Kick-off memo: 12 V linear actuator

Makers of small farm and grounds-care machines want to move hatches, flaps and mower decks from the driver's seat. They need an electric linear actuator that bolts straight into their frames. We plan 50,000 a year.

**What it must do**
- Push and pull 900 N along its axis, over a stroke of 200 mm. A loaded stroke may take 25 s.
- Hold 900 N in either direction with the supply off.
- Stop by itself at both ends, within 2 mm of the nominal positions. The customer's controller only supplies 12 V DC, reverses the polarity and cuts off at 4.2 A.
- Run two minutes in any twenty, at up to 60 °C.
- Live outdoors, sealed to IP66.

**What it must fit**
- Two parallel 10 mm pins that cross the actuator's axis, 310 mm apart when closed and 510 mm when open. Each pin carries a 6 mm thick tongue that reaches at most 10 mm past the pin's centre. The pins are free to swing, so the load stays on the axis.
- Some frames need the body turned a quarter round its axis, relative to the pins.
- Space for a body 50 mm wide and 95 mm high. Mass at most 1.4 kg.
- Our existing cable, sold separately. Its six-way plug has a 4.2 mm pitch and no latch, seals with its own O-ring in an opening of 18 x 13.6 mm, and is held by a clip.

**Cost and shop**
The works cost should stay under €35, motor included. We are a maker of small drives. We can cut threads, but we can neither roll nor mould them.

# The design

**1. What 900 N in 25 s asks for**

A 200 mm stroke in 25 s is 8 mm/s, so the rod delivers 900 x 0.008 = 7.2 W. The load comes from both directions, moving and standing. Every joint between the pins therefore needs a path for push and one for pull.

**2. Motor under the tube**

The stroke leaves 110 mm of the 310 mm between the pins. With the motor alongside, the rod's rear end already stands 63 mm from the rear pin. A 57 mm motor in line would push the pins to about 367 mm. Beside the tube, 29 + 35.8 = 64.8 mm breaks the 50 mm width. So the motor lies underneath, 41 mm below the screw, with its shaft to the rear.

**3. A fast screw that doesn't hold**

A single-start 12 x 3 screw would seem to hold by itself. At a friction of 0.12 it is about 42 percent efficient, so 8 mm/s takes 17 W at the screw. Well greased, at 0.07, its friction angle (tangent 0.072) falls below its lead angle (0.091), and the load runs back.

I choose four starts and a 12 mm lead, about 70 percent efficient. A ball screw would save more power, but takes too much of €35 and needs a brake just the same. The thread is cut in C45 steel and polished; the nut is acetal. Even as a 510 mm pinned column of its 8.5 mm root, the screw buckles only at π² x 210,000 x 256 / 510² = 2.0 kN.

**4. Three spur stages**

Two stages would need about 7.5 to 1 each. A 12-tooth pinion of module 0.7 would then ask for a 63 mm wheel. Three stages fit: 11 to 42, 14 to 52 and 12 to 48, together 56.7 to 1.

- Speed: 2730 rpm / 56.7 x 12 mm = 9.6 mm/s.
- Torque available: 0.085 Nm x 56.7 x 0.8 = 3.86 Nm, less an estimated 0.21 Nm of brake drag, leaves 3.65 Nm.
- Torque needed: 900 N x 12 mm / 2π = 1.72 Nm without friction. I estimate 2.55 Nm greased and 3.25 Nm at a friction of 0.2.

**5. A spring that locks both ways**

A wire spring presses outward in a hardened drum around the first axle, where the load's torque is small: 1.72 / (4 x 3.71) = 0.116 Nm without friction. The load spreads the coils and locks them, whichever way it acts. The motor draws them in and releases them. With an estimated preload of 0.014 Nm, 6.7 coils and a friction of 0.07, the spring holds 0.014 x (e^2.95 - 1) = 0.25 Nm. An electric brake would need current and wiring.

**6. Force bypasses the housings**

Push runs from the screw through a sleeve and a bushing into a 6201 ball bearing. The bearing's outer ring bears directly on the rear mount's head. Pull goes through a lock nut, a second bushing, the bearing, a circlip and the gear frame, whose floor holds the same head. The plastic housings carry none of it. The head is square, so the eye fits at 0 or 90 degrees. Both eyes have a 6.1 mm slot, 12 mm deep past the pin, and plastic bushes.

In pull, the slimmest steel section is the 3.8 mm groove at the root of the screw's rear stud: 900 N / 11.3 mm² = 79 MPa, besides the lock nut's preload, which has yet to be set and added. The acetal nut's neck sees 900 N / 94 mm² = 9.6 MPa. In push, the rod's narrow end face presses on the nut's shoulder with up to 900 N / 30 mm² = 30 MPa, so creep there is to be tested.

**7. One extrusion guides, keys and carries**

The nut's fins run in two tracks of the square tube and stop it from turning. The same section holds the screw ports and a slot for the switch strip. In steel, the tube's plain wall alone (29 cm³) would add 0.15 kg, and zinc castings about 0.09 kg. Together they would take the estimated 1.2 kg past 1.4 kg, so both are aluminium.

At full stroke the guide measures 30 mm, from the fins' tails to the front of the rod bushing. A longer guide would lengthen the closed actuator.

**8. Ends of travel without moving wires**

A front switch in the tube would need wires along the whole stroke. Instead, the nut shifts an acetal strip near each end. Its slider, under the tube, presses one of two switches on a board above the motor. Each switch breaks the motor's line. A diode across each must let the motor back away; the diodes aren't in the model yet. Hard stops follow 2 mm beyond the nominal ends. The outer cam ramp comes 0.5 mm early, for play and for the strip's growth when warm.

**9. Keeping water out of a pump**

The rod displaces 314 mm² x 200 mm = 63 cm³ a stroke, which could suck water past the seals. A membrane vent in the rear wall lets air through. The housing joint, tube entry, cap, rod, both eyes' ends and the socket each have a rubber seal.

**10. How the pieces are made**

- Housings and end cap: moulded PA6-GF30. The main housing has 1 degree of draft outside and side cores for the plug well.
- Gear frame and chassis: die-cast A380. The frame's bearing, drum and axle seats are cut in one set-up, which keeps the gear centres.
- Tube: extruded 6063, sawn, milled, tapped and anodised.
- Nut, first wheel, rod bushing, tip guide, strip and slider: moulded acetal. The nut's threads are then cut.
- Output gear, second gear, both bearing bushings and the stop sleeve: sintered steel, pressed to shape. This saves hobbing the gears, for the cost aim.
- First pinion: metal injection moulded, since teeth, flange and dogs are one piece.
- Motor pinion: turned and hobbed brass.
- Rear mount: cold-formed stainless steel, then turned and milled. Rod and front eye: turned stainless steel; the eye's fork is then milled.
- Brake drum: turned, hardened and ground 100Cr6. Springs: coiled wire.
- Gaskets and seals: compression moulded rubber. Eye bushes: moulded PA6.
- Label and motor pad: die-cut PET film and foam. Board: FR4, with switches and socket soldered on.
- Bought: size 555 motor with thermal cut-out, bearing, circlip, dowel pins as axles, microswitches, socket, O-rings, vent and fasteners.

The only loose wires are the motor's two leads, which plug into the board.

**11. Assembly and service**

1. Press drum and axles into the frame; drop in the rear mount.
2. Build the bearing on the screw, insert it, and fit circlip and output gear.
3. Fit the first gear with its brake spring, then the second gear.
4. Run on the nut; fit tip guide and rod.
5. Screw the tube to the chassis, slide in the strip, and screw this unit to the frame.
6. Fit slider, motor and board.
7. Close the housings over their seals and fit the socket seal.
8. Fit rod bushing and cap. Run the front eye home, turn it back less than half a turn onto a jig, and let its thread locker set. Fit the bushes.

To reach the board, remove the front bushes, cap, socket seal and four housing screws, then slide the main housing forward. To change the motor, take off the board, the rear bushes and the rear housing too; the rear housing covers the motor's screws.

**12. Check against the brief**

- 900 N both ways: drive torque met by calculation, 3.65 Nm against 3.25 Nm at a friction of 0.2; creep at the nut's shoulder to be tested.
- Loaded stroke in 25 s: met by calculation, 21 s.
- 4.2 A cut-off: met at full load, 3.2 A. From rest, the motor's data give a brief peak above 10 A; the buyer must say whether the controller rides through it.
- Holding without supply: met by calculation, 0.25 Nm against 0.116 Nm; to be tested. The spring's tang sees an estimated 610 MPa at 0.08 Nm, hence 880 MPa at 0.116 Nm; the wire's grade must suit.
- 200 mm stroke, ends within 2 mm: not shown yet. Without play, the outer switch trips at 199.5 mm; the motor's coast, play and switch tolerances are still to be added.
- Pins, tongues, quarter turn: met at nominal size, with 10.2 mm bushes and 6.1 mm slots; the tongue's tolerance has to be asked for. Pin distances: 310 and 509.5 mm without play, ± 0.25 mm for lining up the eye; open like the stops.
- Body: met, 43.6 mm wide over the label and 85.2 mm high.
- Mass: met on an estimate of 1.2 kg; to be weighed.
- Duty at 60 °C: to be tested. The chassis leads the motor's heat to the tube.
- IP66 and cable fit: to be tested. The cap hangs on two screws and bows, so its soft gasket is squeezed least at the two wide corners.
- €35: not costed. The plain screw, pressed gears and single board serve it.

Trade-offs: the extended eye can move about 2 mm sideways, so this actuator takes no side load. Lowering 900 N puts an estimated 125 J a stroke into brake drum and frame, to be checked in the duty test. In a jam, 4.2 A allows an estimated 1.8 kN before the controller cuts off; in push, that puts up to 1800 N / 30 mm² = 60 MPa on the nut's shoulder. Acetal's yield stress is lower than that at 60 °C, so the rod's rear end face must be widened, then tested too.

design.py (build123d, millimetres) builds the pieces and their assembly, and ends with product, the parts list, where each made piece names the folder of its shop programs. Its other words: bodies: what moves as one, the first standing still; joins: how the copies of a body hold; joints: a tree, each at 0 in the pose drawn; after: joints that move first; flexible: thin and springy; stops: copies that meet at the end of a range; couples: gears, screws, belts and cables; followers: pushed along until they touch; springs: their two ends; order: each copy with the way it comes from, and how far; show: about six seconds of the product at work; stands: false if it is held, hung or bolted down; mounted: what a wall, door or bench holds; window: a spring in windows of both bodies; pushed: stays until it is moved on; carries: the load of its use; yearly: how many are made in a year; spec: the ratings, loads, sizes and flows of such a product; drives: what moves each axis; tools: tool points with their payload; harnesses: wires and cables with their ends, holds and runs, cut to length. Part 1 of 2:

FILE: design.py
"""Electric linear actuator, 12 V, 900 N, 200 mm stroke.

A motor under the tube turns a four-start lead screw through three spur stages. A finned nut carries the rod.
A no-back spring on the first axle holds the load both ways, and lets go whenever the motor turns.
Pieces are drawn in the actuator's own frame: X toward the label side, Y up from the rod axis, Z along the rod.
Names that end in _Z are stations along the rod, measured from the rear pin with the rod retracted.
"""
import math

from build123d import *


# Travel and load
PIN_DISTANCE, STROKE, FORCE, SPEED = 310, 200, 900, 9.6
OVERTRAVEL = 2  # from where a limit switch trips to the hard stop
SWITCH_ZONE = 8
VOLTS, AMPS = 12, 4.2  # supply, and the current at which the controller cuts off
AXIS_HEIGHT = 63

# Housings
WALL, RIM_WALL, REAR_WALL = 2.5, 3.1, 2.2  # the main housing's wall grows toward its rim
KEEL_EXTRA = 0.3  # and is thickest along the keel
DRAFT, FINE_DRAFT, ROOM_DRAFT = 1, 0.6, 0.55
HALF_WIDTH, KEEL_R = 21.7, 7
CROWN, ARCH_R, EAVE_R = 21.8, 65, 1.8
COLLAR_CROWN, COLLAR_ARCH_R, COLLAR_R = 22.2, 260, 3
STEP_CROWN, STEP_ARCH_R = 21.5, 1000  # the collar's front step runs out in the crown
BACK_Z, COLLAR_BACK_Z, FLANGE_Z, SEAM_Z, COLLAR_FRONT_Z, FRONT_Z, MOUTH_Z = 14, 40.5, 50.5, 56, 67, 132, 134.5
MOUTH_FOOT, MOUTH_LIP, MOUTH_PLAY = 4, 1.6, 0.2
CASE_TOP_Z, CASE_HEEL, CASE_TOE_Y = 16, (-47, 19), -56  # gear case under the barrel: back at the axis, heel (y, z), depth at the flange
CASE_R, BARREL_D, BARREL_BORE, BARREL_EDGE_R = 3.5, 2 * HALF_WIDTH, 39.1, 0.8
CHIN_Y, CHIN_ANGLE = -49, 45
LIP, GROOVE_W, TONGUE, JOINT_PLAY = 1, 1.1, 0.8, 0.1  # tongue and groove
BEAD_W, BEAD_T, BEAD_SEAT, BEAD_R, BEAD_EYE = 0.83, 1.5, 1.2, 0.4, 4  # gasket in the groove
TOP_SCREW, KEEL_SCREW = (17.5, 17.2), (12.5, -58.5)
HOUSING_SCREWS = [(side * x, y) for x, y in (TOP_SCREW, KEEL_SCREW) for side in (1, -1)]
BOSS_R, PILOT_D, CLEAR_D, HOUSING_SCREW_L = 2.9, 2.4, 3.4, 25
STOP_RIB_T, STOP_RIB_PLAY, SIDE_RIB, ROOF_RIB = 1.2, 0.2, (16.4, 0), (12.4, 16.2)  # hold the housings on the chassis
FLUTE_W = 1.4  # cores the lower bosses from underneath
VENT_AT, VENT_HOLE, VENT_D, VENT_T = (8, -34), 2, 10, 0.3  # the rod moves 63 cm3 of air a stroke
LABEL_W, LABEL_H, LABEL_R, LABEL_T, LABEL_AT = 54, 40, 2.5, 0.2, (-5.2, 83.6)

# Cable recess, plug well and the pocket for the cable lock
RECESS_X, RECESS_TOP, RECESS_WALL, RECESS_R, SHELF = 12, -17.3, 2.3, 0.8, 1.6
RECESS_EDGE = [(RECESS_TOP, 120), (-18.4, 116), (-22, 113.6), (-28, 113), (-34, 113.6), (-40, 116), (-46.5, 118.4), (-55, 115.8), (-64, 106.5)]
WELL_Y, WELL_Z, WELL_H, WELL_W, WELL_R, WELL_WALL, WELL_END_X = -29, 121, 18, 13.6, 5, 1.5, 2
SHUT_OFF_DRAFT = 3
LOCK_X, LOCK_H, LOCK_DEPTH, LOCK_FLOOR = -4, 19.4, 4, 1.1
CATCH_X, CATCH_H, CATCH_WALL = 2, 10, 1.2
LEDGE_L, LEDGE_H, LEDGE_SINK = 7, 1, 1.2
DIMPLE_AT, DIMPLE_H, DIMPLE_W, DIMPLE_DEPTH = (-54, 122.5), 3.4, 1.6, 1

# Tube, cap and rod
TUBE, TUBE_TIGHT_R, TUBE_WIDE_R, TUBE_END_Z = 29, 4.5, 10.5, 278.5
TUBE_WALL, LAND_R, RIB, TRACK_W = 1.3, 12.3, 1.3, 3.9
PORT, PORT_D, PORT_SLIT, PORT_THREAD = 10.7, 2.5, 1.2, 9.5
PORTS = [(-PORT, PORT), (PORT, -PORT)]
SHORT_SCREW_L, MOTOR_SCREW_L, TAP_D, TAP_PITCH = 10, 20, 3, 0.5
CAP_T, CAP_PROUD, CAP_EDGE_R, HEAD_SEAT_D, HEAD_SEAT_DEPTH = 4.2, 0.5, 0.8, 6.2, 1.9
WASHER_BORE, WASHER_D, WASHER_T = 3.2, 6, 0.5  # seals a cap screw
SCRAPER_D, SCRAPER_H = 23.6, 1.5
SEAL_GLAND_D, SEAL_NECK_D, SEAL_BORE, SEAL_HEEL_L, SEAL_COLLAR = 22.8, 22, 20.3, 1.8, 0.9
SEAL_SQUEEZE, SCRAPER_GRIP = 0.12, 0.2  # on each side of the heel, and at the lip
ROD_D, ROD_END_Z = 20, 294
ROD_BORE, ROD_THREAD, ROD_PITCH, ROD_THREAD_L, ROD_MOUTH_D, ROD_MOUTH_L = 17, 18, 1, 16, 18.2, 3  # M18 x 1
GUIDE_L, GUIDE_LAND, GUIDE_PILOT, GUIDE_PLAY, GUIDE_FLANGE_D, GATE_SINK = 10, 2.8, 0.5, 0.12, 25.6, 0.5
GASKET_T, GASKET_SEAT, GASKET_R, CAP_LIP = 1.1, 0.8, 0.4, 0.9
GASKET_BORE = TUBE - 2 * TUBE_WALL  # leaves the gasket room to bulge toward the bushing
CORD, GLAND_DEPTH, GLAND_W, GLAND_LAND, LAND_D = 1.5, 1.15, 2.2, 0.8, 18.1  # O-ring on the front eye
TUBE_SEAL_T, TUBE_SEAL_SEAT, TUBE_SEAL_L, TUBE_SEAL_R, TUBE_SEAL_Z = 1.6, 1.25, 2.4, 0.6, 129.9

# Eyes: for a 10 mm pin and a 6 mm tongue
EYE_NOSE, EYE_CHAMFER, EYE_SLOT, EYE_THROAT, EYE_HOLE = 12, 4, 6.1, 12, 12.3
BUSH_BORE, BUSH_FLANGE_D, BUSH_FLANGE_T, BUSH_L, BUSH_GRIP = 10.2, 15, 2.3, 6.8, 0.08
BARB_D, BARB_GROOVE_D, BARB_GROOVE_X, BARB_GROOVE_W = 12.7, 12.9, 4.4, 1.5  # keeps a bush in its eye
SPIGOT_L, SPIGOT_BORE, SPIGOT_BORE_L = 10, 13, 8
EYE_GAP = ROD_PITCH / 4  # the middle of the half turn within which the front eye is lined up with the rear one
EDGE, ROD_EDGE, THREAD_LEAD_IN = 0.4, 0.2, 0.7

# Lead screw Tr12 x 12 (P3) and nut
SCREW_D, SCREW_ROOT, LEAD, STARTS, FLANK = 12, 8.5, 12, 4, 15
PITCH = LEAD / STARTS
NUT_BORE, NUT_ROOT, NUT_BACKLASH = 9, 12.5, 0.25
NUT_Z, FIN_L, NOSE_L, NUT_HUB_D, NUT_FLANGE_D, NUT_FLANGE_T = 53, 10, 13, 15.6, 21.4, 3
FIN_TAIL, SHOE_W, FIN_ROOT_R, FIN_PLAY, TRACK_PLAY = 3.5, 3.8, 1, 0.4, 0.3  # play over the tips and across a fin, in the tube as extruded
NOSE_RELIEF_D, NOSE_RELIEF_L, NOSE_GRIP = 16.6, 2, 0.15  # the nose's thread is tight in the rod, and stronger than its neck
ROD_Z = NUT_Z + FIN_L
THREAD_Z, THREAD_END_Z = NUT_Z - OVERTRAVEL, ROD_Z + NOSE_L + STROKE + OVERTRAVEL
JOURNAL_D, JOURNAL_FLATS, JOURNAL_PLAY, JOURNAL_EDGE, JOURNAL_Z = 8, 6.5, 0.1, 0.3, 24.6
STUD_D, STUD_PITCH, STUD_L, STUD_LEAD_IN, STUD_RELIEF_D, STUD_RELIEF_L = 5, 0.8, 7.6, 0.6, 3.8, 1.2
TIP_D, TIP_T, TIP_JOURNAL_L = 16.6, 3.5, 3.7

# Rear mount, bearing 6201 and gear frame
BEARING_BORE, BEARING_D, BEARING_W, BEARING_RING_D, BEARING_Z = 12, 32, 10, 18.4, 25
CLIP_Z, CLIP_T, CLIP_GROOVE_D, CLIP_GROOVE_W = BEARING_Z + BEARING_W, 1.2, 33.7, 1.3  # DIN 472
NECK_D, NECK_PLAY, NECK_CONE, NECK_CORD, NECK_GLAND_D, NECK_LIP_Z = 22, 0.04, 1.7, 2, 25.1, 15.2
SQUARE, SQUARE_R, SQUARE_PLAY, SQUARE_Z = 26, 6.5, 0.15, 20.8  # the head sets the rear eye at 0 or 90 degrees
HOLLOW_D, HOLLOW_Z, RING_RELIEF = 17, 16, 0.4
CUP_D, CUP_Z, PLATE_Z, PLATE_T, PLATE_FOOT_Y, PLATE_R = 36.6, 17.8, 38, 2, -48.5, 5
GEAR_ROOM_D, BAY_Y, BAY_TURN, EAR_Z, POST_D = 35.1, -12, 9, 43, 6.8
FRAME_SCREWS = [(16.4, 11.2), (-16.4, -11.2)]
CAST_STOCK, CAST_DRAFT, CORE_DRAFT, CAST_R = 0.3, 1.5, 2.5, 0.6
CLAMP_D, CLAMP_T, ABUTMENT_D, SEAT_L = 16, 2, 18, 4.5
SPLINES, SPLINE_ROOT, SPLINE_D, SPLINE_W, SPLINE_PLAY = 6, 13, 15.6, 4.2, 0.06
SLEEVE_ROOT, SLEEVE_D = 12.8, 14.6

# No-back brake
DRUM_D, DRUM_BORE, DRUM_L, DRUM_Z, DRUM_GRIP, DRUM_BOSS_D = 19, 16, 7.5, 31, 0.05, 22.4
BRAKE_WIRE, BRAKE_COILS, BRAKE_PITCH, BRAKE_GRIP, TANG_R, TANG_L = 0.8, 6.8, 0.85, 0.4, 1.6, 1.6
DOG_CORE_D, DOG_D, DOG_PLAY, DOG_DRAFT, DOG_FLANGE_T, WEB_T = 7.8, 13.8, 0.1, 0.25, 2, 3
LOST_MOTION = 15  # degrees each way: claw to tang, tang to dog, and wheel to dog
BRAKE_R = (DRUM_BORE - BRAKE_WIRE) / 2
TANG_TURN = 180 * (math.ceil(BRAKE_COILS) - BRAKE_COILS)
TANG_LEAN = math.degrees(math.asin(TANG_R / (BRAKE_R - TANG_R)))
TANG_ROOT = math.sqrt((BRAKE_R - TANG_R) ** 2 - TANG_R ** 2)

# Motor and gears. A gear is (module, teeth, profile shift).
MOTOR_D, MOTOR_L, MOTOR_Z, MOTOR_AT = 35.8, 57, 53, (0, -41)
SHAFT_D, SHAFT_L, MOTOR_PILOT, MOTOR_HOLES, MOTOR_TURN = 3.175, 14, 13, 25, 15  # face of a size 555 motor
LEADS_AT, LEAD_L, LEAD_WAY = (-6, -52.5), 28, [(7.5, -49, 120.5), (3.4, -53.5, 119), (-2, -53.5, 117)]
MOTOR_PINION, FIRST_WHEEL = (0.5, 11, 0.4), (0.5, 42, -0.4)
FIRST_PINION, SECOND_WHEEL = (0.5, 14, 0.3), (0.5, 52, -0.3)
SECOND_PINION, OUTPUT_WHEEL = (0.7, 12, 0.4), (0.7, 48, -0.4)
PRESSURE_ANGLE, TOOTH_THINNING, PINION_BORE, PINION_LEAD_IN = 20, 0.05, 3.15, 0.3
FACE_W, SECOND_W, PLANE_GAP, END_PLAY, FIRST_HEADING = 6, 4.4, 0.5, 0.15, 125
WHEEL_RIM_D = 15.2
GEAR_Z = PLATE_Z + 0.6
SLEEVE_Z, SECOND_Z = GEAR_Z + FACE_W, GEAR_Z + FACE_W + PLANE_GAP
GEAR_BACK_Z, GEAR_FRONT_Z = PLATE_Z + END_PLAY, SECOND_Z + SECOND_W
DOG_Z, DOG_FLANGE_Z = DRUM_Z + 0.25, GEAR_Z + WEB_T + END_PLAY
FIRST_AXLE_D, FIRST_AXLE_L, SECOND_AXLE_D, SECOND_AXLE_L = 3, 28, 4, 20
AXLE_END_Z, AXLE_PLAY, AXLE_GRIP, AXLE_WALL = 52.8, 0.05, 0.03, 1.6
CHASSIS_T, SOCKET_L, SOCKET_WALL, CHASSIS_FOOT_Y, CHASSIS_PLAY, SOCKET_PLAY = 3, 7, 2, -51.5, 0.2, 0.1
REGISTER_H, REGISTER_W, REGISTER_PLAY, TUBE_SCREW_SINK = 1.5, 1.8, 0.05, 1.6
CHASSIS_Z = MOTOR_Z - CHASSIS_T
PAD_AT, PAD_W, PAD_H, PAD_T, PAD_SEAT, PAD_R = (5.2, -29.5), 7, 7, 3, 2.05, 1

# Limit switches and board
STRIP_W, STRIP_T, STRIP_SLOT_W, STRIP_PLAY, STRIP_LIP, STRIP_SHIFT, STRIP_GATE_W = 6.6, 1, 7, 0.15, 1, 2, 2
FLOOR_Y = TUBE_WALL - TUBE / 2
STRIP_Y, LUG_Y, LUG_W, LUG_L, TOOTH_Y = FLOOR_Y + 0.05, -10.5, 3.4, 2.5, -11.7
PEG_D, PEG_PITCH, PEG_SLOT_W, PEG_LEAD_IN, STRIP_TAIL = 3, 38, 3.4, 0.3, 3.2
PEG_Z = ROD_Z - NUT_FLANGE_T - PEG_D / 2 - 0.1
CENTRING_D, CENTRING_WIRE, CENTRING_FREE, WINDOW_L, WINDOW_W, WINDOW_R = 3, 0.4, 17.5, 15, 5.6, 1.2
SLIDER_Y, DECK_W, DECK_T, DECK_END = -TUBE / 2 - 0.1, 5.2, 2.7, 2.5
CAM_H, CAM_BACK_X, CAM_LOW_X, CAM_LIFT, CAM_ANGLE = 5.3, 2.4, 1.4, 3.2, 35
CAM_ADVANCE = 0.5  # the outer ramp comes early, for the slider's play and the strip's growth when warm
WING_X, WING_T = 9, 2  # bears on the tube's underside, so that a plunger can't roll the slider aside
SWITCH_L, SWITCH_H, SWITCH_T, SWITCH_PINS, SWITCH_HOLE = 19.8, 10.2, 6.4, (-8, 0.8, 8), 1.5
PLUNGER_OFF, PLUNGER_D, PLUNGER_R, PLUNGER_FREE, PLUNGER_TRIP, PLUNGER_TRAVEL, PLUNGER_L = -2.5, 3, 1.4, 14.4, 1, 3.5, 5.5
SWITCH_Y, INNER_SWITCH_Z, OUTER_SWITCH_Z = -19.5, 79.5, 100.5
BOARD_X, BOARD_T, BOARD_R, BOARD_HOLE_D, BOARD_SCREW = -13.6, 1.6, 1, 3.2, (-20, 65)
BOARD_EDGE = [(-11.5, 60.5), (-11.5, 129), (-47, 129), (-51, 125), (-51, 114), (-28, 114), (-28, 60.5)]
BOARD_POST_W, BOARD_POST_T, BOARD_RIBS_Y, BOARD_RIB_T, BOARD_PLAY, BOARD_GUIDE_Z = 8.2, 5.8, (-16.5, -39), 1.5, 0.1, 118
HEADER_L, HEADER_W, HEADER_H, HEADER_PITCH, HEADER_ROWS, HEADER_HOLE = 13.8, 9.6, 12.8, 4.2, 5.5, 1.4  # Mini-Fit Jr. 2 x 3
MOTOR_PLUG_AT = (-45.2, 120.5)
BOOT_X, BOOT_L, BOOT_NOSE, BOOT_WALL, BOOT_R, BOOT_GRIP, BOOT_LEAD_IN = 3.6, 2.4, 6.3, 1, 2, 0.15, 0.6

ACTUATOR = Plane(origin=(0, 0, AXIS_HEIGHT), x_dir=(0, -1, 0), z_dir=(-1, 0, 0))
ON_BASE = (Align.CENTER, Align.CENTER, Align.MIN)
HANGING = (Align.CENTER, Align.CENTER, Align.MAX)


def tan(angle):
    return math.tan(math.radians(angle))


def polar(radius, angle, about=(0, 0)):
    return about[0] + radius * math.cos(math.radians(angle)), about[1] + radius * math.sin(math.radians(angle))


def heading(a, b):
    return math.degrees(math.atan2(b[1] - a[1], b[0] - a[0]))


def centres(pinion, wheel):
    return pinion[0] * (pinion[1] + wheel[1]) / 2


def meshed(wheel, wheel_at, wheel_turn, pinion, pinion_at):
    """The turn at which a pinion's teeth stand in the gaps of its wheel."""
    line = heading(wheel_at, pinion_at)
    return line + 180 + 180 / pinion[1] - (wheel_turn - line) * wheel[1] / pinion[1]


def second_axle(first):
    """The place that has the right centre distance to both the screw and the first axle."""
    a, b, c = centres(SECOND_PINION, OUTPUT_WHEEL), centres(FIRST_PINION, SECOND_WHEEL), math.hypot(*first)
    return polar(a, heading((0, 0), first) + math.degrees(math.acos((a * a + c * c - b * b) / (2 * a * c))))


FIRST_AT = polar(centres(MOTOR_PINION, FIRST_WHEEL), FIRST_HEADING, MOTOR_AT)
SECOND_AT = second_axle(FIRST_AT)
AXLES = [(FIRST_AT, FIRST_AXLE_D, AXLE_END_Z - FIRST_AXLE_L), (SECOND_AT, SECOND_AXLE_D, AXLE_END_Z - SECOND_AXLE_L)]
SCREW_TURN = -360 * (NUT_Z - THREAD_Z) / LEAD
SECOND_TURN = meshed(OUTPUT_WHEEL, (0, 0), SCREW_TURN, SECOND_PINION, SECOND_AT)
FIRST_TURN = meshed(SECOND_WHEEL, SECOND_AT, SECOND_TURN, FIRST_PINION, FIRST_AT)
WHEEL_TURN = FIRST_TURN + LOST_MOTION  # as it stands after driving the rod in
PINION_TURN = meshed(FIRST_WHEEL, FIRST_AT, WHEEL_TURN, MOTOR_PINION, MOTOR_AT)
MOTOR_SCREWS = [polar(MOTOR_HOLES / 2, MOTOR_TURN + turn, MOTOR_AT) for turn in (0, 180)]
TUBE_L, ROD_L = TUBE_END_Z - MOTOR_Z, ROD_END_Z - EYE_GAP - ROD_Z
WINDOW_Z, CENTRING_Y = PEG_Z + STRIP_SHIFT + PEG_PITCH / 2, FLOOR_Y - CENTRING_D / 2
PEG_SLOT_L = PEG_SLOT_W + 2 * (STRIP_SHIFT + OVERTRAVEL + 0.4)  # the nut meets its hard stop before a peg meets the end of its slot
EYE_PIN = PIN_DISTANCE - ROD_END_Z


# ---------------------------------------------------------------- sketches and tool bodies

def side_plane(x, lean=0, about_z=0):
    """A plane seen from the label side, with sketch coordinates (y, z). It passes x at about_z and leans in toward the front."""
    return Plane(origin=(x + about_z * tan(lean), 0, 0), x_dir=(0, 1, 0), z_dir=(1, 0, tan(lean)))


def profile(*points):
    """The half section (radius, z) of a round piece."""
    with BuildSketch(Plane.XZ) as half:
        Polygon(*points, align=None)
    return half.sketch


def drafted(outline, z0, z1, inset=0.0, draft=DRAFT):
    """A body from outline(inset) at z0 that narrows by the draft on its way to z1."""
    with BuildPart() as body:
        ends = [Plane.XY.offset(z0) * outline(inset).face(), Plane.XY.offset(z1) * outline(inset + abs(z1 - z0) * tan(draft)).face()]
        loft(ends, ruled=True)
    return body.part


def pins(places, d, z0, z1, draft=FINE_DRAFT):
    """Round bosses or core pins, d across at z0, that narrow by the draft on their way to z1."""
    with BuildPart() as body:
        radii = d / 2, d / 2 - abs(z1 - z0) * tan(draft)
        with Locations(*[(x, y, min(z0, z1)) for x, y in places]):
            if draft:
                Cone(*(radii if z1 > z0 else radii[::-1]), abs(z1 - z0), align=ON_BASE)
            else:
                Cylinder(d / 2, abs(z1 - z0), align=ON_BASE)
    return body.part


def roots(part, z):
    """The inside corners at this station."""
    return [edge for edge in part.edges().filter_by_position(Axis.Z, z - 0.01, z + 0.01) if edge.is_interior]


def oblong(x0, x1, y0, y1, radius=0.0):
    """An outline for drafted(): a rectangle between these edges."""
    def outline(inset):
        with BuildSketch() as flat:
            with Locations(((x0 + x1) / 2, (y0 + y1) / 2)):
                Rectangle(abs(x1 - x0) - 2 * inset, abs(y1 - y0) - 2 * inset)
            if radius:
                fillet(flat.vertices(), radius - inset)
        return flat.sketch
    return outline


def body_outline(inset, crown=CROWN, arch=ARCH_R, eave=EAVE_R, keel=AXIS_HEIGHT):
    """The housing's section: flat sides, an arched top and a rounded keel."""
    with BuildSketch() as flat:
        with Locations((0, crown - arch)):
            Circle(arch - inset)
        Rectangle(2 * (HALF_WIDTH - inset), 2 * (keel - inset), mode=Mode.INTERSECT)
        fillet(flat.vertices().group_by(Axis.Y)[0], KEEL_R - inset)
        fillet(flat.vertices().group_by(Axis.Y)[-1], max(eave - inset, 0.4))
    return flat.sketch


def joint_outline(inset, crown=COLLAR_CROWN):
    """The section at the seam, where the collar squares the top for the screws."""
    return body_outline(inset, crown, COLLAR_ARCH_R, COLLAR_R)


def column_outlines():
    """The four screw bosses, run into the nearest walls."""
    (x, y), (keel_x, keel_y) = TOP_SCREW, KEEL_SCREW
    return [outline for side in (1, -1) for outline in (oblong(side * (x - BOSS_R), side * (x + 10), y - BOSS_R, y + 10, BOSS_R),
                                                        oblong(side * keel_x - BOSS_R, side * keel_x + BOSS_R, keel_y - 10, keel_y + BOSS_R, BOSS_R - 0.1))]


def joint_band(inset):
    """The gasket's groove, which widens round each screw"""
    with BuildSketch() as opening:
        add(joint_outline(LIP + GROOVE_W - inset, CROWN))
        add([outline(inset - JOINT_PLAY) for outline in column_outlines()], mode=Mode.SUBTRACT)
        rim = opening.wire().order_edges()
        corners = [a @ 1 for a, b in zip(rim, rim[1:] + rim[:1]) if (a % 1).get_angle(b % 0) > 10]
        fillet([opening.vertices().sort_by_distance(corner)[0] for corner in corners], EDGE + inset)
    with BuildSketch() as band:
        add(joint_outline(LIP + inset, CROWN))
        add(opening.sketch, mode=Mode.SUBTRACT)
    return band.sketch


def tube_outline(inset):
    """A square with tight corners at the two screws and wide ones between them."""
    with BuildSketch() as flat:
        Rectangle(TUBE - 2 * inset, TUBE - 2 * inset)
        fillet([v for v in flat.vertices() if v.X * v.Y > 0], TUBE_WIDE_R - inset)
        fillet([v for v in flat.vertices() if v.X * v.Y < 0], TUBE_TIGHT_R - inset)
    return flat.sketch


def gear_outline(module, teeth, shift, thinning=TOOTH_THINNING):
    """Involute teeth, the first on +X."""
    pitch, angle = module * teeth / 2, math.radians(PRESSURE_ANGLE)
    base, tip, root = pitch * math.cos(angle), pitch + module * (1 + shift), pitch - module * (1.25 - shift)
    at_base = (module * (math.pi / 2 + 2 * shift * math.tan(angle)) - thinning) / (2 * pitch) + math.tan(angle) - angle
    start = max(base, root + 0.25 * module)
    radii = [start + (tip - start) * (k / 4) ** 1.5 for k in range(5)]
    flank = [(r, math.degrees(at_base - math.tan(math.acos(base / r)) + math.acos(base / r))) for r in radii]
    step = 360 / teeth
    with BuildSketch() as flat:
        with BuildLine():
            with BuildLine(mode=Mode.PRIVATE) as tooth:
                rising = Spline(*[polar(r, -half) for r, half in flank])
                falling = Spline(*[polar(r, half) for r, half in flank[::-1]])
                ThreePointArc(rising @ 1, (tip, 0), falling @ 0)
                ThreePointArc(falling @ 1, polar(root, step / 2), polar(start, step - flank[0][1]))
            add([edge.rotate(Axis.Z, k * step) for k in range(teeth) for edge in tooth.edges()])
        make_face()
    return flat.sketch


def journal_outline(play=0.0):
    """The screw's rear journal, with two driving flats."""
    with BuildSketch() as flat:
        Circle((JOURNAL_D - play) / 2)
        Rectangle(JOURNAL_D + 1, JOURNAL_FLATS - play, mode=Mode.INTERSECT)
    return flat.sketch


def spline_outline(root, play=0.0, tip=SPLINE_D):
    with BuildSketch() as flat:
        with PolarLocations(0, SPLINES // 2, angular_range=180):
            Rectangle(tip + 2, SPLINE_W + play)
        Circle(tip / 2 + play, mode=Mode.INTERSECT)
        fillet([v for v in flat.vertices() if math.hypot(v.X, v.Y) > root / 2 and abs(v.Y) > 0.01], EDGE)
        Circle(root / 2)
    return flat.sketch


def dog_pair(half_angle, d, corner, inset=0.0):
    """Two opposite sectors about X. Each flank lies flat on a tang of the brake spring that stands at the half angle."""
    apex = ((BRAKE_WIRE / 2 + inset) / math.sin(math.radians(half_angle)), 0)
    with BuildSketch() as flat:
        Polygon(apex, polar(d, -half_angle, apex), polar(d, half_angle, apex), align=None)
        mirror(about=Plane.YZ)
        Circle(d / 2 - inset, mode=Mode.INTERSECT)
        if corner:
            fillet([v for v in flat.vertices() if abs(v.Y) > 0.01], corner - inset)
    return flat.sketch


def dog_outline(inset, swing=0.0, play=0.0):
    """The first pinion's core and its two dogs; with a swing, the room that they have in the wheel."""
    with BuildSketch() as flat:
        add(dog_pair(TANG_TURN - LOST_MOTION + swing, DOG_D + 6 * play, 3 * play, inset))
        Circle((DOG_CORE_D + play) / 2 - inset)
        fillet([v for v in flat.vertices() if math.hypot(v.X, v.Y) < DOG_CORE_D / 2 + DOG_PLAY], 0.25)
    return flat.sketch


def claw_outline(inset):
    """One of the first wheel's two claws, on +X."""
    with BuildSketch() as flat:
        add(dog_pair(90 - TANG_TURN - LOST_MOTION, DOG_D, TANG_R - BRAKE_WIRE / 2, inset).faces().sort_by(Axis.X)[-1])
        Circle(DOG_CORE_D / 2 + 2 * DOG_PLAY + inset, mode=Mode.SUBTRACT)
    return flat.sketch


def square_outline(inset):
    return oblong(-SQUARE / 2, SQUARE / 2, -SQUARE / 2, SQUARE / 2, SQUARE_R)(inset)


def ridge_width(d, backlash=0.0):
    """Axial width of the screw's ridge at this diameter."""
    return PITCH / 2 + backlash + (SCREW_D - PITCH / 2 - d) * tan(FLANK)


def thread(root, crest, z0, z1, backlash=0.0):
    """The four-start right-hand thread between two stations. At z = 0 a ridge lies on +X."""
    flank = [(d / 2, 180 * ridge_width(d, backlash) / LEAD) for d in (root, (root + crest) / 2, crest)]
    step = 360 / STARTS
    with BuildSketch() as section:
        with BuildLine():
            for turn in [360 * z0 / LEAD + k * step for k in range(STARTS)]:
                rising = ThreePointArc(*[polar(r, turn - half) for r, half in flank])
                falling = ThreePointArc(*[polar(r, turn + half) for r, half in flank[::-1]])
                ThreePointArc(rising @ 1, polar(crest / 2, turn), falling @ 0)
                ThreePointArc(falling @ 1, polar(root / 2, turn + step / 2), polar(root / 2, turn + step - flank[0][1]))
        make_face()
    count = math.ceil((z1 - z0) / (LEAD / 2))
    length = (z1 - z0) / count
    twist = 360 * length / LEAD
    faces = Solid.extrude_linear_with_rotation(section.face(), (0, 0, 0), (0, 0, length), twist).faces().sort_by(Axis.Z)
    places = [Location((0, 0, z0 + k * length), (0, 0, k * twist)) for k in range(count)]
    return Solid(Shell([places[0] * faces[0], *(place * face for place in places for face in faces[1:-1]), places[-1] * faces[-1]]))


def fork_cuts(pin_z, way):
    """Slot, pin hole and the grooves for the bushes' barbs, in an eye whose nose points this way along Z."""
    with BuildPart() as cuts:
        with Locations((0, 0, pin_z + way * (ROD_D - EYE_THROAT))):
            Box(EYE_SLOT, ROD_D + 2, 2 * ROD_D)
        with Locations((0, 0, pin_z)):
            Cylinder(EYE_HOLE / 2, ROD_D + 2, rotation=(0, 90, 0))
            with GridLocations(2 * BARB_GROOVE_X + BARB_GROOVE_W, 0, 2, 1):
                Cylinder(BARB_GROOVE_D / 2, BARB_GROOVE_W, rotation=(0, 90, 0))
    return cuts.part


def screw_columns(z0, z1):
    with BuildPart() as columns:
        add([drafted(outline, z0, z1, draft=-FINE_DRAFT) for outline in column_outlines()])
    return columns.part


def cable_recess(wall=0.0, shelf=0.0):
    """The S-shaped recess in which the plug and its cable lie; with a wall, its back inside the housing."""
    edge = [(y + shelf * (k < 3), z - wall) for k, (y, z) in enumerate(RECESS_EDGE)]
    far = MOUTH_Z + 5
    with BuildPart() as recess:
        with BuildSketch(side_plane(RECESS_X - wall, DRAFT, WELL_Z)):
            with BuildLine():
                Spline(*edge, tangents=((-2 * tan(DRAFT), -1), (-0.6, -0.8)), tangent_scalars=(1, 1))
                Polyline(edge[-1], (edge[-1][0], far), (edge[0][0] + (far - edge[0][1]) * tan(DRAFT), far), edge[0])
            make_face()
        extrude(amount=HALF_WIDTH, dir=side_plane(0, DRAFT).z_dir)
        if not wall:
            fillet(recess.faces().sort_by(Axis.X)[0].edges().filter_by(lambda e: edge[-1][0] + 1 < e.center().Y and e.center().Z < far - 1), RECESS_R)
    return recess.part


def chin(wall=0.0):
    """The bevel under the front face."""
    with BuildPart() as bevel:
        with Locations(Plane(origin=(0, CHIN_Y, FRONT_Z), x_dir=(1, 0, 0), z_dir=(0, -tan(CHIN_ANGLE), 1)).offset(-wall)):
            Box(60, 60, 20, align=ON_BASE)
    return bevel.part


def plug_well(reach=HALF_WIDTH):
    """The bore in which the plug's O-ring seals, with a shoulder for the socket seal, and the dimple for the cable lock's toe."""
    with BuildPart() as well:
        with BuildSketch(side_plane(reach)):
            with Locations((WELL_Y, WELL_Z)):
                grow = (reach - RECESS_X) * tan(FINE_DRAFT)
                RectangleRounded(WELL_H + 2 * grow, WELL_W + 2 * grow, WELL_R + grow)
        extrude(amount=BOOT_X - reach, taper=FINE_DRAFT)
        with BuildSketch(side_plane(BOOT_X)):
            with Locations((WELL_Y, WELL_Z)):
                RectangleRounded(HEADER_L + 2 * BOOT_WALL, HEADER_W + 2 * BOOT_WALL, BOOT_R + BOOT_GRIP)
        extrude(amount=-BOOT_X, taper=FINE_DRAFT)
        split(bisect_by=side_plane(WELL_END_X, SHUT_OFF_DRAFT, WELL_Z))
        with BuildSketch(side_plane(RECESS_X - DIMPLE_DEPTH)):
            with Locations(DIMPLE_AT):
                RectangleRounded(DIMPLE_H, DIMPLE_W, 0.6)
        extrude(amount=reach - RECESS_X + DIMPLE_DEPTH, taper=-DRAFT)
    return well.part


def well_sleeve():
    """The wall round the plug well."""
    with BuildPart() as sleeve:
        with BuildSketch(side_plane(0)):
            with Locations((WELL_Y, WELL_Z)):
                RectangleRounded(WELL_H + 2 * WELL_WALL, WELL_W + 2 * WELL_WALL, WELL_R + WELL_WALL)
        extrude(amount=HALF_WIDTH)
        split(bisect_by=side_plane(0.2, -SHUT_OFF_DRAFT, FRONT_Z - LOCK_DEPTH))
    return sleeve.part


def lock_pocket():
    """The pocket in the front face, with the U-shaped rib and the two ledges that the cable lock grips."""
    floor = FRONT_Z - LOCK_DEPTH
    with BuildPart() as rib:
        add(drafted(oblong(CATCH_X, 30, WELL_Y - CATCH_H / 2, WELL_Y + CATCH_H / 2), floor - 1, FRONT_Z + 2, -0.1))
        add(drafted(oblong(CATCH_X, 32, WELL_Y - CATCH_H / 2, WELL_Y + CATCH_H / 2), FRONT_Z + 2, floor - 1, CATCH_WALL), mode=Mode.SUBTRACT)
        for side in (1, -1):
            ledge = oblong(CATCH_X, CATCH_X + LEDGE_L, WELL_Y + side * (LOCK_H / 2 - LEDGE_H), WELL_Y + side * LOCK_H)
            add(drafted(ledge, floor - 1, FRONT_Z - LEDGE_SINK))
    with BuildPart() as pocket:
        add(drafted(oblong(LOCK_X, RECESS_X + 3, WELL_Y - LOCK_H / 2, WELL_Y + LOCK_H / 2, 0.8), FRONT_Z + 1, floor))
        add([rib.part, well_sleeve()], mode=Mode.SUBTRACT)
    return pocket.part


def board_rib(y0, y1, z0, z1):
    """Backs the board against the push of the plug; it has a lead-in at z1."""
    with BuildPart() as rib:
        add(drafted(oblong(-HALF_WIDTH, BOARD_X - BOARD_T - BOARD_PLAY, y0, y1), z0, z1, draft=FINE_DRAFT))
        chamfer(rib.edges().group_by(Axis.Z)[0].sort_by(Axis.X)[-1], 1.2)
    return rib.part


def board_guide(edge_y, side):
    """Leads an edge of the board's nose in, so that the socket stands behind the plug well."""
    near, far = edge_y + side * BOARD_PLAY / 2, edge_y + side * (BOARD_PLAY + 2)
    with BuildPart() as rib:
        add(drafted(oblong(-HALF_WIDTH, BOARD_X - 0.2, near, far), FRONT_Z - WALL, BOARD_GUIDE_Z, draft=FINE_DRAFT))
        chamfer(rib.edges().group_by(Axis.Z)[0].sort_by(Axis.Y, reverse=side < 0)[0], 1.3)
    return rib.part


def main_room():
    """The room inside the main housing"""
    end = FRONT_Z - WALL
    back, half = MOTOR_Z + MOTOR_L + PAD_SEAT, WELL_H / 2 + WELL_WALL
    with BuildPart() as well_block:
        with BuildSketch(side_plane(-1)) as block:
            flare = (FRONT_Z - back) * tan(DRAFT)
            Polygon((WELL_Y - half, back), (WELL_Y + half, back), (WELL_Y + half + flare, FRONT_Z), (WELL_Y - half - flare, FRONT_Z), align=None)
            fillet(block.vertices().group_by(Axis.Y)[0], WELL_R + WELL_WALL)
        extrude(amount=RECESS_X)
        split(bisect_by=side_plane(WELL_END_X, SHUT_OFF_DRAFT, WELL_Z))
    with BuildPart() as room:
        add(drafted(lambda inset: body_outline(inset, keel=AXIS_HEIGHT - KEEL_EXTRA), SEAM_Z, end, RIM_WALL, ROOM_DRAFT))
        for solid in (screw_columns(SEAM_Z, FRONT_Z), cable_recess(RECESS_WALL, SHELF), chin(WALL), well_block.part):
            add(solid, mode=Mode.SUBTRACT)
        backing = oblong(LOCK_X - WELL_WALL, RECESS_X, WELL_Y - half - 0.8, WELL_Y + half + 0.8)
        add(drafted(backing, FRONT_Z, FRONT_Z - LOCK_DEPTH - LOCK_FLOOR), mode=Mode.SUBTRACT)
        for y in BOARD_RIBS_Y:  # the slot for the board's nose
            low, high = y - BOARD_RIB_T / 2, y + BOARD_RIB_T / 2
            add(board_rib(low, high, end, back + 2), mode=Mode.SUBTRACT)
            add(drafted(oblong(BOARD_X + 0.2, BOARD_X + 3, low, high), end, end - 2.5, draft=5), mode=Mode.SUBTRACT)
        add([board_guide(max(BOARD_EDGE)[0], 1), board_guide(min(BOARD_EDGE)[0], -1)], mode=Mode.SUBTRACT)
        x, y = SIDE_RIB
        for side in (1, -1):
            rib = oblong(side * x, side * HALF_WIDTH, y - STOP_RIB_T / 2, y + STOP_RIB_T / 2)
            add(drafted(rib, MOTOR_Z + SOCKET_L + STOP_RIB_PLAY, FRONT_Z, draft=-FINE_DRAFT), mode=Mode.SUBTRACT)
    return room.part


def case_back(inset):
    """The upper and lower end (y, z) of the gear case's back wall."""
    return (0, CASE_TOP_Z + inset), (CASE_HEEL[0] + 0.72 * inset, CASE_HEEL[1] + inset)


def vent_plane():
    """The inside of that wall at the vent."""
    (_, top), (heel_y, heel_z) = case_back(REAR_WALL)
    slope = (heel_z - top) / heel_y
    return Plane(origin=(*VENT_AT, top + slope * VENT_AT[1]), x_dir=(1, 0, 0), z_dir=(0, -slope, 1))


def rear_form(inset, barrel):
    """Barrel and gear case of the rear housing; with an inset, the room inside them."""
    half = HALF_WIDTH - inset
    heel_y, heel_z = CASE_HEEL
    toe_y = heel_y + (CASE_TOE_Y - heel_y) * (SEAM_Z - heel_z) / (FLANGE_Z - heel_z)
    with BuildPart() as form:
        with BuildSketch(side_plane(0)):
            top, heel = case_back(inset)
            Polygon(top, (0, SEAM_Z), (toe_y + inset, SEAM_Z), heel, align=None)
        extrude(amount=HALF_WIDTH + 1, both=True)
        add(drafted(oblong(-half, half, -70, 10), SEAM_Z, BACK_Z), mode=Mode.INTERSECT)
        fillet([e for e in form.edges() if e.center().Y < -1 and e.center().Z < SEAM_Z - 1], CASE_R - inset)
        add(pins([(0, 0)], barrel, SEAM_Z, BACK_Z + inset, DRAFT))
    return form.part


# ---------------------------------------------------------------- housings

def make_main_housing():
    with BuildPart() as housing:
        add(drafted(body_outline, SEAM_Z, FRONT_Z))
        chamfer(housing.faces().sort_by(Axis.Z)[-1].edges(), EDGE)
        step = body_outline((COLLAR_FRONT_Z - SEAM_Z) * tan(DRAFT), STEP_CROWN, STEP_ARCH_R, COLLAR_R)
        loft([Plane.XY.offset(SEAM_Z) * joint_outline(0).face(), Plane.XY.offset(COLLAR_FRONT_Z) * step.face()], ruled=True)
        loft([Plane.XY.offset(FRONT_Z) * tube_outline(-MOUTH_FOOT).face(), Plane.XY.offset(MOUTH_Z) * tube_outline(-MOUTH_LIP).face()], ruled=True)
        x, y = KEEL_SCREW
        flutes = [drafted(oblong(side * x - FLUTE_W / 2, side * x + FLUTE_W / 2, y - 10, y + FLUTE_W / 2, FLUTE_W / 2 - 0.1), COLLAR_FRONT_Z + 1.5, FRONT_Z, draft=-FINE_DRAFT)
                  for side in (1, -1)]
        for solid in (chin(), *flutes, cable_recess(), lock_pocket(), main_room(), plug_well()):
            add(solid, mode=Mode.SUBTRACT)
        add(drafted(tube_outline, MOUTH_Z, FRONT_Z - WALL, -MOUTH_PLAY, -DRAFT), mode=Mode.SUBTRACT)
        add(drafted(tube_outline, TUBE_SEAL_Z + TUBE_SEAL_L, FRONT_Z - WALL, -TUBE_SEAL_SEAT, 0), mode=Mode.SUBTRACT)
        extrude(Plane.XY.offset(SEAM_Z) * joint_band(0).face(), TONGUE + BEAD_SEAT, mode=Mode.SUBTRACT)
        add(pins(HOUSING_SCREWS, PILOT_D, SEAM_Z, COLLAR_BACK_Z + HOUSING_SCREW_L + 0.8), mode=Mode.SUBTRACT)
    return housing.part


def make_rear_housing():
    mouth = CUP_Z - 0.3
    below = (Align.CENTER, Align.MAX, Align.MAX)
    with BuildPart() as room:
        add(drafted(body_outline, SEAM_Z, COLLAR_BACK_Z + REAR_WALL, REAR_WALL))
        with Locations((0, -10, FLANGE_Z + 2)):
            Box(50, AXIS_HEIGHT, 20, align=below, mode=Mode.SUBTRACT)
        add(screw_columns(SEAM_Z, COLLAR_BACK_Z), mode=Mode.SUBTRACT)
        x, y = ROOF_RIB
        for side in (1, -1):
            rib = oblong(side * x - STOP_RIB_T / 2, side * x + STOP_RIB_T / 2, y, CROWN)
            add(drafted(rib, CHASSIS_Z - STOP_RIB_PLAY, COLLAR_BACK_Z, draft=-FINE_DRAFT), mode=Mode.SUBTRACT)
        add(rear_form(REAR_WALL, BARREL_BORE))
        add(pins([(0, 0)], NECK_GLAND_D + 2 * WELL_WALL, BACK_Z, mouth), mode=Mode.SUBTRACT)
    with BuildPart() as housing:
        add(drafted(joint_outline, SEAM_Z, COLLAR_BACK_Z))
        with Locations((0, -10, FLANGE_Z)):
            Box(50, AXIS_HEIGHT, 20, align=below, mode=Mode.SUBTRACT)
        add(rear_form(0, BARREL_D))
        fillet(housing.edges().group_by(Axis.Z)[0], BARREL_EDGE_R)
        x, y = KEEL_SCREW
        for side in (1, -1):
            add(drafted(oblong(side * x - 3.1, side * x + 3.1, y - 3.1, y + 9, 3), FLANGE_Z, COLLAR_BACK_Z))
        add(room.part, mode=Mode.SUBTRACT)
        extrude(Plane.XY.offset(SEAM_Z) * joint_band(JOINT_PLAY).face(), TONGUE)
        lip, gland = NECK_D / 2 + 0.15, NECK_GLAND_D / 2
        revolve(profile((0, BACK_Z), (lip, BACK_Z), (lip, NECK_LIP_Z), (gland, NECK_LIP_Z), (gland, mouth - 0.5), (gland + 0.4, mouth), (0, mouth)), Axis.Z, mode=Mode.SUBTRACT)
        add(pins(HOUSING_SCREWS, CLEAR_D, SEAM_Z + TONGUE, COLLAR_BACK_Z), mode=Mode.SUBTRACT)
        add(pins([VENT_AT], VENT_HOLE, BACK_Z, BEARING_Z, 0), mode=Mode.SUBTRACT)
    return housing.part


def make_housing_gasket():
    with BuildPart() as gasket:
        extrude(joint_band((GROOVE_W - BEAD_W) / 2), BEAD_T)
        fillet([edge for face in gasket.faces().filter_by(Plane.XY) for edge in face.edges()], BEAD_R)
        add(pins(HOUSING_SCREWS, BEAD_EYE, 0, BEAD_T, 0), mode=Mode.SUBTRACT)
    return gasket.part


def make_tube_seal():
    with BuildPart() as seal:
        with BuildSketch():
            add(tube_outline(-TUBE_SEAL_SEAT - 0.1))
            add(tube_outline(TUBE_SEAL_T - TUBE_SEAL_SEAT - 0.1), mode=Mode.SUBTRACT)
        extrude(amount=TUBE_SEAL_L)
        fillet(seal.edges().filter_by(Plane.XY), TUBE_SEAL_R)
    return seal.part


def make_socket_seal():
    """A boot on the shoulder of the plug well that grips both the socket and the plug's body"""
    w, h = HEADER_W - 2 * BOOT_GRIP, HEADER_L - 2 * BOOT_GRIP
    with BuildPart() as boot:
        with BuildSketch():
            RectangleRounded(WELL_W + 2 * BOOT_GRIP, WELL_H + 2 * BOOT_GRIP, WELL_R + BOOT_GRIP)
        extrude(amount=BOOT_L)
        chamfer(boot.edges().group_by(Axis.Z)[0], 0.3)
        with BuildSketch():
            RectangleRounded(w + 2 * BOOT_WALL, h + 2 * BOOT_WALL, BOOT_R)
        extrude(amount=-BOOT_NOSE)
        with BuildSketch():
            RectangleRounded(w, h, EDGE)
        extrude(amount=BOOT_NOSE, both=True, mode=Mode.SUBTRACT)
        chamfer([edge for k in (0, -1) for edge in boot.faces().sort_by(Axis.Z)[k].inner_wires()[0].edges()], BOOT_LEAD_IN)
    return boot.part


def make_label():
    with BuildPart() as label:
        with BuildSketch():
            RectangleRounded(LABEL_H, LABEL_W, LABEL_R)
        extrude(amount=LABEL_T)
    return label.part


def make_motor_pad():
    with BuildPart() as pad:
        with BuildSketch():
            RectangleRounded(PAD_W, PAD_H, PAD_R)
        extrude(amount=PAD_T)
    return pad.part


# ---------------------------------------------------------------- frame

def chassis_outline(inset):
    """The plate, clear of the rear housing's screw bosses."""
    with BuildSketch() as flat:
        add(body_outline(REAR_WALL + CHASSIS_PLAY + 0.05 + inset))
        add(oblong(-HALF_WIDTH, HALF_WIDTH, CHASSIS_FOOT_Y, 50, 8)(inset), mode=Mode.INTERSECT)
        add([outline(-0.3 - inset) for outline in column_outlines()], mode=Mode.SUBTRACT)
    return flat.sketch


def nut_window(inset):
    """The nut and its fins pass through the chassis."""
    with BuildSketch() as flat:
        Circle(LAND_R + 0.2 - inset)
        RectangleRounded(TUBE + 1.4 - 2 * inset, TRACK_W + 0.8 - 2 * inset, 0.8 - inset, rotation=45)
    return flat.sketch


def chassis_casting():
    """Carries motor, tube, board and the front ends of the axles, and leads the motor's heat to the tube"""
    post_y, post_z = BOARD_SCREW
    top, register, flat = MOTOR_Z + SOCKET_L, CHASSIS_Z - REGISTER_H, TUBE / 2 - TUBE_WIDE_R
    with BuildPart() as socket:
        add(drafted(tube_outline, MOTOR_Z, top, -SOCKET_WALL - SOCKET_PLAY, CAST_DRAFT))
        reach = HALF_WIDTH - RIM_WALL - CHASSIS_PLAY
        add(drafted(oblong(-reach, reach, -1.2, 1.2), MOTOR_Z, top, draft=CAST_DRAFT))  # ribs that centre the main housing
        add(drafted(tube_outline, MOTOR_Z, top, -SOCKET_PLAY, -CORE_DRAFT), mode=Mode.SUBTRACT)
        for corner in (oblong(flat + 1, TUBE, flat + 1, TUBE), oblong(-TUBE, DECK_W, -TUBE, -flat - 1)):
            add(drafted(corner, MOTOR_Z, top, draft=-CORE_DRAFT), mode=Mode.SUBTRACT)
    with BuildPart() as spigot:
        add(pins([(0, 0)], GEAR_ROOM_D + 2 * CAST_STOCK, CHASSIS_Z, register, CORE_DRAFT))
        add(pins([(0, 0)], GEAR_ROOM_D - 2 * REGISTER_W, CHASSIS_Z, register, -2 * CORE_DRAFT), mode=Mode.SUBTRACT)
        add(pins([SECOND_AT], 29, CHASSIS_Z, register, -2 * CORE_DRAFT), mode=Mode.SUBTRACT)
        add(drafted(oblong(-4, 4, 0, TUBE), CHASSIS_Z, register, draft=-2 * CORE_DRAFT), rotation=(0, 0, 45), mode=Mode.SUBTRACT)
    with BuildPart() as chassis:
        add([drafted(chassis_outline, MOTOR_Z, CHASSIS_Z, draft=CAST_DRAFT), socket.part, spigot.part])
        add(drafted(nut_window, MOTOR_Z, CHASSIS_Z, draft=-CORE_DRAFT), mode=Mode.SUBTRACT)
        add(pins([MOTOR_AT], MOTOR_PILOT - 2 * CAST_STOCK, CHASSIS_Z, MOTOR_Z, CORE_DRAFT), mode=Mode.SUBTRACT)
        add(pins(PORTS, HEAD_SEAT_D, CHASSIS_Z, CHASSIS_Z + TUBE_SCREW_SINK, CORE_DRAFT), mode=Mode.SUBTRACT)
        for place, d, _ in AXLES:
            add(pins([place], d + 2 * AXLE_WALL, CHASSIS_Z, GEAR_FRONT_Z + END_PLAY - CAST_STOCK, CORE_DRAFT))
        post = oblong(BOARD_X - 0.7, BOARD_X + BOARD_POST_W, post_y - BOARD_POST_T / 2, post_y + BOARD_POST_T / 2, 1)
        add(drafted(post, MOTOR_Z, post_z + 3.5, draft=CAST_DRAFT))
        tube_seat = Plane.XY.offset(MOTOR_Z) * tube_outline(-SOCKET_WALL).face()
        fillet([edge for edge in roots(chassis.part, MOTOR_Z) if not tube_seat.is_inside(edge @ 0.5)], CAST_R)
    return chassis.part


def make_chassis():
    post_y, post_z = BOARD_SCREW
    thrust = GEAR_FRONT_Z + END_PLAY
    with BuildPart() as chassis:
        add(chassis_casting())
        with BuildSketch(Plane.XY.offset(CHASSIS_Z)):
            Circle(HALF_WIDTH)
            Circle((GEAR_ROOM_D - REGISTER_PLAY) / 2, mode=Mode.SUBTRACT)
            with Locations(SECOND_AT):
                Circle(2 * SECOND_AXLE_D, mode=Mode.SUBTRACT)
        extrude(amount=-REGISTER_H, mode=Mode.SUBTRACT)
        r, z = (GEAR_ROOM_D - REGISTER_PLAY) / 2, CHASSIS_Z - REGISTER_H
        revolve(profile((r - EDGE - 1, z - 1), (r + 0.1, z - 1), (r + 0.1, z + EDGE + 0.1)), Axis.Z, mode=Mode.SUBTRACT)
        add(pins([MOTOR_AT], MOTOR_PILOT + REGISTER_PLAY, CHASSIS_Z, MOTOR_Z, 0), mode=Mode.SUBTRACT)
        add(pins([*PORTS, *FRAME_SCREWS, *MOTOR_SCREWS], CLEAR_D, CHASSIS_Z, MOTOR_Z, 0), mode=Mode.SUBTRACT)
        for place, d, _ in AXLES:
            for cut in (pins([place], 3 * d, thrust, thrust - 1, 0), pins([place], d + AXLE_PLAY, thrust, MOTOR_Z, 0), pins([place], d + 2 * EDGE, thrust, thrust + EDGE, 45)):
                add(cut, mode=Mode.SUBTRACT)
        with Locations((BOARD_X, post_y, BOARD_EDGE[0][1] - EDGE)):
            Box(2, 2 * BOARD_POST_T, 10, align=(Align.MAX, Align.CENTER, Align.MIN), mode=Mode.SUBTRACT)
        with Locations((BOARD_X, post_y, post_z)):
            Cylinder(TAP_D / 2, 2 * BOARD_POST_W + 1, rotation=(0, 90, 0), mode=Mode.SUBTRACT)
    return chassis.part


def frame_outline(inset):
    """The gear frame follows the rear housing: round over the screw, with straight sides below."""
    half = HALF_WIDTH - REAR_WALL - CHASSIS_PLAY - 0.1 - inset
    with BuildSketch() as flat:
        Rectangle(2 * half, -PLATE_FOOT_Y - inset, align=(Align.CENTER, Align.MAX))
        fillet(flat.vertices().group_by(Axis.Y)[0], PLATE_R - inset)
        Circle(half)
    return flat.sketch


def gear_bay(top=MOTOR_Z):
    """Where the frame's wall ends and leaves the plate open for the first two stages."""
    with BuildPart() as bay:
        add(drafted(oblong(-100, 100, -150, BAY_Y), PLATE_Z, top, draft=-SHUT_OFF_DRAFT), rotation=(0, 0, BAY_TURN))
    return bay.part

def gear_frame_casting():
    """Bearing cup, brake pocket and axle plate, with a wall round the output gear and two posts on which the chassis seats"""
    face, back = CHASSIS_Z + CAST_STOCK, PLATE_Z - PLATE_T
    with BuildPart() as frame:
        add(drafted(frame_outline, face, back))
        add(gear_bay(), mode=Mode.SUBTRACT)
        add(pins(FRAME_SCREWS[:1], 2 * BOSS_R - 0.1, face, EAR_Z, CAST_DRAFT))
        add(pins(MOTOR_SCREWS, POST_D, PLATE_Z, face, CAST_DRAFT))
        add(pins([(0, 0)], CUP_D, back, CUP_Z, CAST_DRAFT))
        add(pins([FIRST_AT], DRUM_BOSS_D, back, DRUM_Z - PLATE_T, CAST_DRAFT))
        for place, d, end in AXLES:
            add(pins([place], d + 2 * AXLE_WALL, end, back, -CAST_DRAFT))
        for z in (DRUM_Z - PLATE_T, back, PLATE_Z):
            fillet(roots(frame.part, z), CAST_R)
        add(pins([SECOND_AT], SECOND_AXLE_D + 2 * AXLE_WALL, PLATE_Z, PLATE_Z + CAST_STOCK, CAST_DRAFT))
        for place, d, z0, z1 in (((0, 0), GEAR_ROOM_D, face, PLATE_Z), ((0, 0), BEARING_D, PLATE_Z, BEARING_Z), ((0, 0), NECK_D, SQUARE_Z + CAST_STOCK, CUP_Z),
                                 (FIRST_AT, DRUM_D, PLATE_Z, DRUM_Z + CAST_STOCK)):
            add(pins([place], d - 2 * CAST_STOCK, z0, z1, CORE_DRAFT), mode=Mode.SUBTRACT)
        add(drafted(square_outline, BEARING_Z, SQUARE_Z + CAST_STOCK, 2 * CAST_STOCK, CORE_DRAFT), mode=Mode.SUBTRACT)
        for floor in (SQUARE_Z, DRUM_Z):
            fillet(roots(frame.part, floor + CAST_STOCK), CAST_R)
    return frame.part


def make_gear_frame():
    with BuildPart() as frame:
        add(gear_frame_casting())
        split(bisect_by=Plane.XY.offset(CHASSIS_Z), keep=Keep.BOTTOM)
        seats = [((0, 0), BEARING_D, BEARING_Z - RING_RELIEF, PLATE_Z), (FIRST_AT, DRUM_D, DRUM_Z, PLATE_Z),
                 *[(place, d - AXLE_GRIP, end, mouth) for (place, d, end), mouth in zip(AXLES, (DRUM_Z, PLATE_Z))]]
        for place, d in (((0, 0), GEAR_ROOM_D), (SECOND_AT, 3 * SECOND_AXLE_D)):
            add(pins([place], d, PLATE_Z, CHASSIS_Z, 0), mode=Mode.SUBTRACT)
        for place, d, floor, mouth in seats:
            add(pins([place], d, floor, mouth, 0), mode=Mode.SUBTRACT)
            add(pins([place], d + 2 * EDGE, mouth, mouth - EDGE, 45), mode=Mode.SUBTRACT)
        add(pins([(0, 0)], CLIP_GROOVE_D, CLIP_Z, CLIP_Z + CLIP_GROOVE_W, 0), mode=Mode.SUBTRACT)
        extrude(Plane.XY.offset(SQUARE_Z) * square_outline(-SQUARE_PLAY / 2).face(), BEARING_Z - SQUARE_Z, mode=Mode.SUBTRACT)
        add(pins([(0, 0)], NECK_D, CUP_Z, SQUARE_Z, 0), mode=Mode.SUBTRACT)
        for places, d, z in ((MOTOR_SCREWS, CLEAR_D, PLATE_Z - PLATE_T), (FRAME_SCREWS[:1], TAP_D, EAR_Z),
                             (FRAME_SCREWS[1:], TAP_D - TAP_PITCH, PLATE_Z - PLATE_T), (FRAME_SCREWS[1:], TAP_D, EAR_Z - 1)):
            add(pins(places, d, z, CHASSIS_Z, 0), mode=Mode.SUBTRACT)
    return frame.part


def make_rear_mount():
    """The rear eye. Its square head takes push straight from the bearing's outer ring, and pull from the floor of the gear frame."""
    r, neck, hollow, relief = ROD_D / 2, (NECK_D - NECK_PLAY) / 2, HOLLOW_D / 2, BEARING_Z - RING_RELIEF
    with BuildPart() as mount:
        revolve(profile((0, -EYE_NOSE), (r - EYE_CHAMFER, -EYE_NOSE), (r, EYE_CHAMFER - EYE_NOSE), (r, BACK_Z - NECK_CONE), (neck, BACK_Z),
                        (neck, SQUARE_Z), (0, SQUARE_Z)), Axis.Z)
        extrude(Plane.XY.offset(SQUARE_Z) * square_outline(0).face(), BEARING_Z - SQUARE_Z)
        revolve(profile((0, HOLLOW_Z), (hollow - 1, HOLLOW_Z), (hollow, HOLLOW_Z + 1), (hollow, relief), (NECK_D / 2, relief),
                        (NECK_D / 2 + RING_RELIEF, BEARING_Z), (0, BEARING_Z)), Axis.Z, mode=Mode.SUBTRACT)
        add(fork_cuts(0, -1), mode=Mode.SUBTRACT)
    return mount.part


def tube_section():
    """The extrusion: two screw ports, two tracks for the nut's fins and a slot for the switch strip"""
    with BuildSketch() as lands:
        Rectangle(2 * TUBE, TRACK_W + 2 * RIB, rotation=45)
        Rectangle(2 * TUBE, TRACK_W, rotation=45, mode=Mode.SUBTRACT)
        Rectangle(2 * TUBE, PORT_D + 2 * TUBE_WALL, rotation=-45)
        Circle(LAND_R, mode=Mode.SUBTRACT)
        slot_h = STRIP_T + 2 * STRIP_PLAY
        with Locations((0, FLOOR_Y)):
            Rectangle(STRIP_SLOT_W + 2 * STRIP_LIP, 2 * (slot_h + STRIP_LIP))
            Rectangle(STRIP_SLOT_W, 2 * slot_h, mode=Mode.SUBTRACT)
            Rectangle(LUG_W + 1, 10, mode=Mode.SUBTRACT)
    with BuildSketch() as bore:
        add(tube_outline(TUBE_WALL))
        add(lands.sketch, mode=Mode.SUBTRACT)
        fillet([v for v in bore.vertices() if math.hypot(v.X, v.Y) < LAND_R + 0.01 and v.Y > FLOOR_Y + slot_h + 0.1], EDGE)
        Rectangle(2 * math.hypot(PORT, PORT), PORT_SLIT, rotation=-45)
        with Locations(*PORTS):
            Circle(PORT_D / 2)
    with BuildSketch() as section:
        add(tube_outline(0))
        add(bore.sketch, mode=Mode.SUBTRACT)
    return section.sketch


def make_outer_tube():
    with BuildPart() as tube:
        extrude(tube_section(), TUBE_L)
        add([pins(PORTS, 3, 0, PORT_THREAD, 0), pins(PORTS, 3, TUBE_L - PORT_THREAD, TUBE_L, 0)], mode=Mode.SUBTRACT)
        with BuildSketch(Plane.XZ.offset(-FLOOR_Y - 0.1)):
            with Locations((0, WINDOW_Z - MOTOR_Z)):
                RectangleRounded(WINDOW_W, WINDOW_L, WINDOW_R)
                with GridLocations(0, PEG_PITCH, 1, 2):
                    SlotOverall(PEG_SLOT_L, PEG_SLOT_W, rotation=90)
        extrude(amount=TUBE_WALL + 1, mode=Mode.SUBTRACT)
    return tube.part


def make_end_cap():
    with BuildPart() as cap:
        add(drafted(tube_outline, 0, CAP_T, -CAP_PROUD))
        fillet(cap.faces().sort_by(Axis.Z)[-1].edges(), CAP_EDGE_R)
        extrude(tube_outline(CAP_LIP - CAP_PROUD), GASKET_SEAT, mode=Mode.SUBTRACT)
        Cylinder(SEAL_GLAND_D / 2, CAP_T - SEAL_COLLAR, align=ON_BASE, mode=Mode.SUBTRACT)
        Cylinder(SEAL_NECK_D / 2, CAP_T, align=ON_BASE, mode=Mode.SUBTRACT)
        with Locations(*[(x, y, CAP_T) for x, y in PORTS]):
            CounterBoreHole(CLEAR_D / 2, HEAD_SEAT_D / 2, HEAD_SEAT_DEPTH)
    return cap.part


def make_rod_seal():
    """Buttons into the cap. Its scraper lip wipes the rod outside, its heel seals behind a pocket of grease."""
    rod, bore, neck, heel, head = ROD_D / 2, SEAL_BORE / 2, SEAL_NECK_D / 2, SEAL_GLAND_D / 2 + SEAL_SQUEEZE, SCRAPER_D / 2
    bead, lip, back = rod - SEAL_SQUEEZE, rod - SCRAPER_GRIP, -SEAL_COLLAR - SEAL_HEEL_L
    with BuildPart() as seal:
        revolve(profile((bore, back), (heel - EDGE, back), (heel, back + 0.6), (heel, -SEAL_COLLAR - 0.6), (heel - 0.2, -SEAL_COLLAR), (neck, -SEAL_COLLAR),
                        (neck, 0), (head, 0), (head - 0.2, 0.7), (bore + 0.2, SCRAPER_H), (lip, SCRAPER_H), (lip, SCRAPER_H - 0.25), (bore, 0.5),
                        (bore, back + 1.6), (bead, back + 1), (bead, back + 0.6)), Axis.Z)
    return seal.part
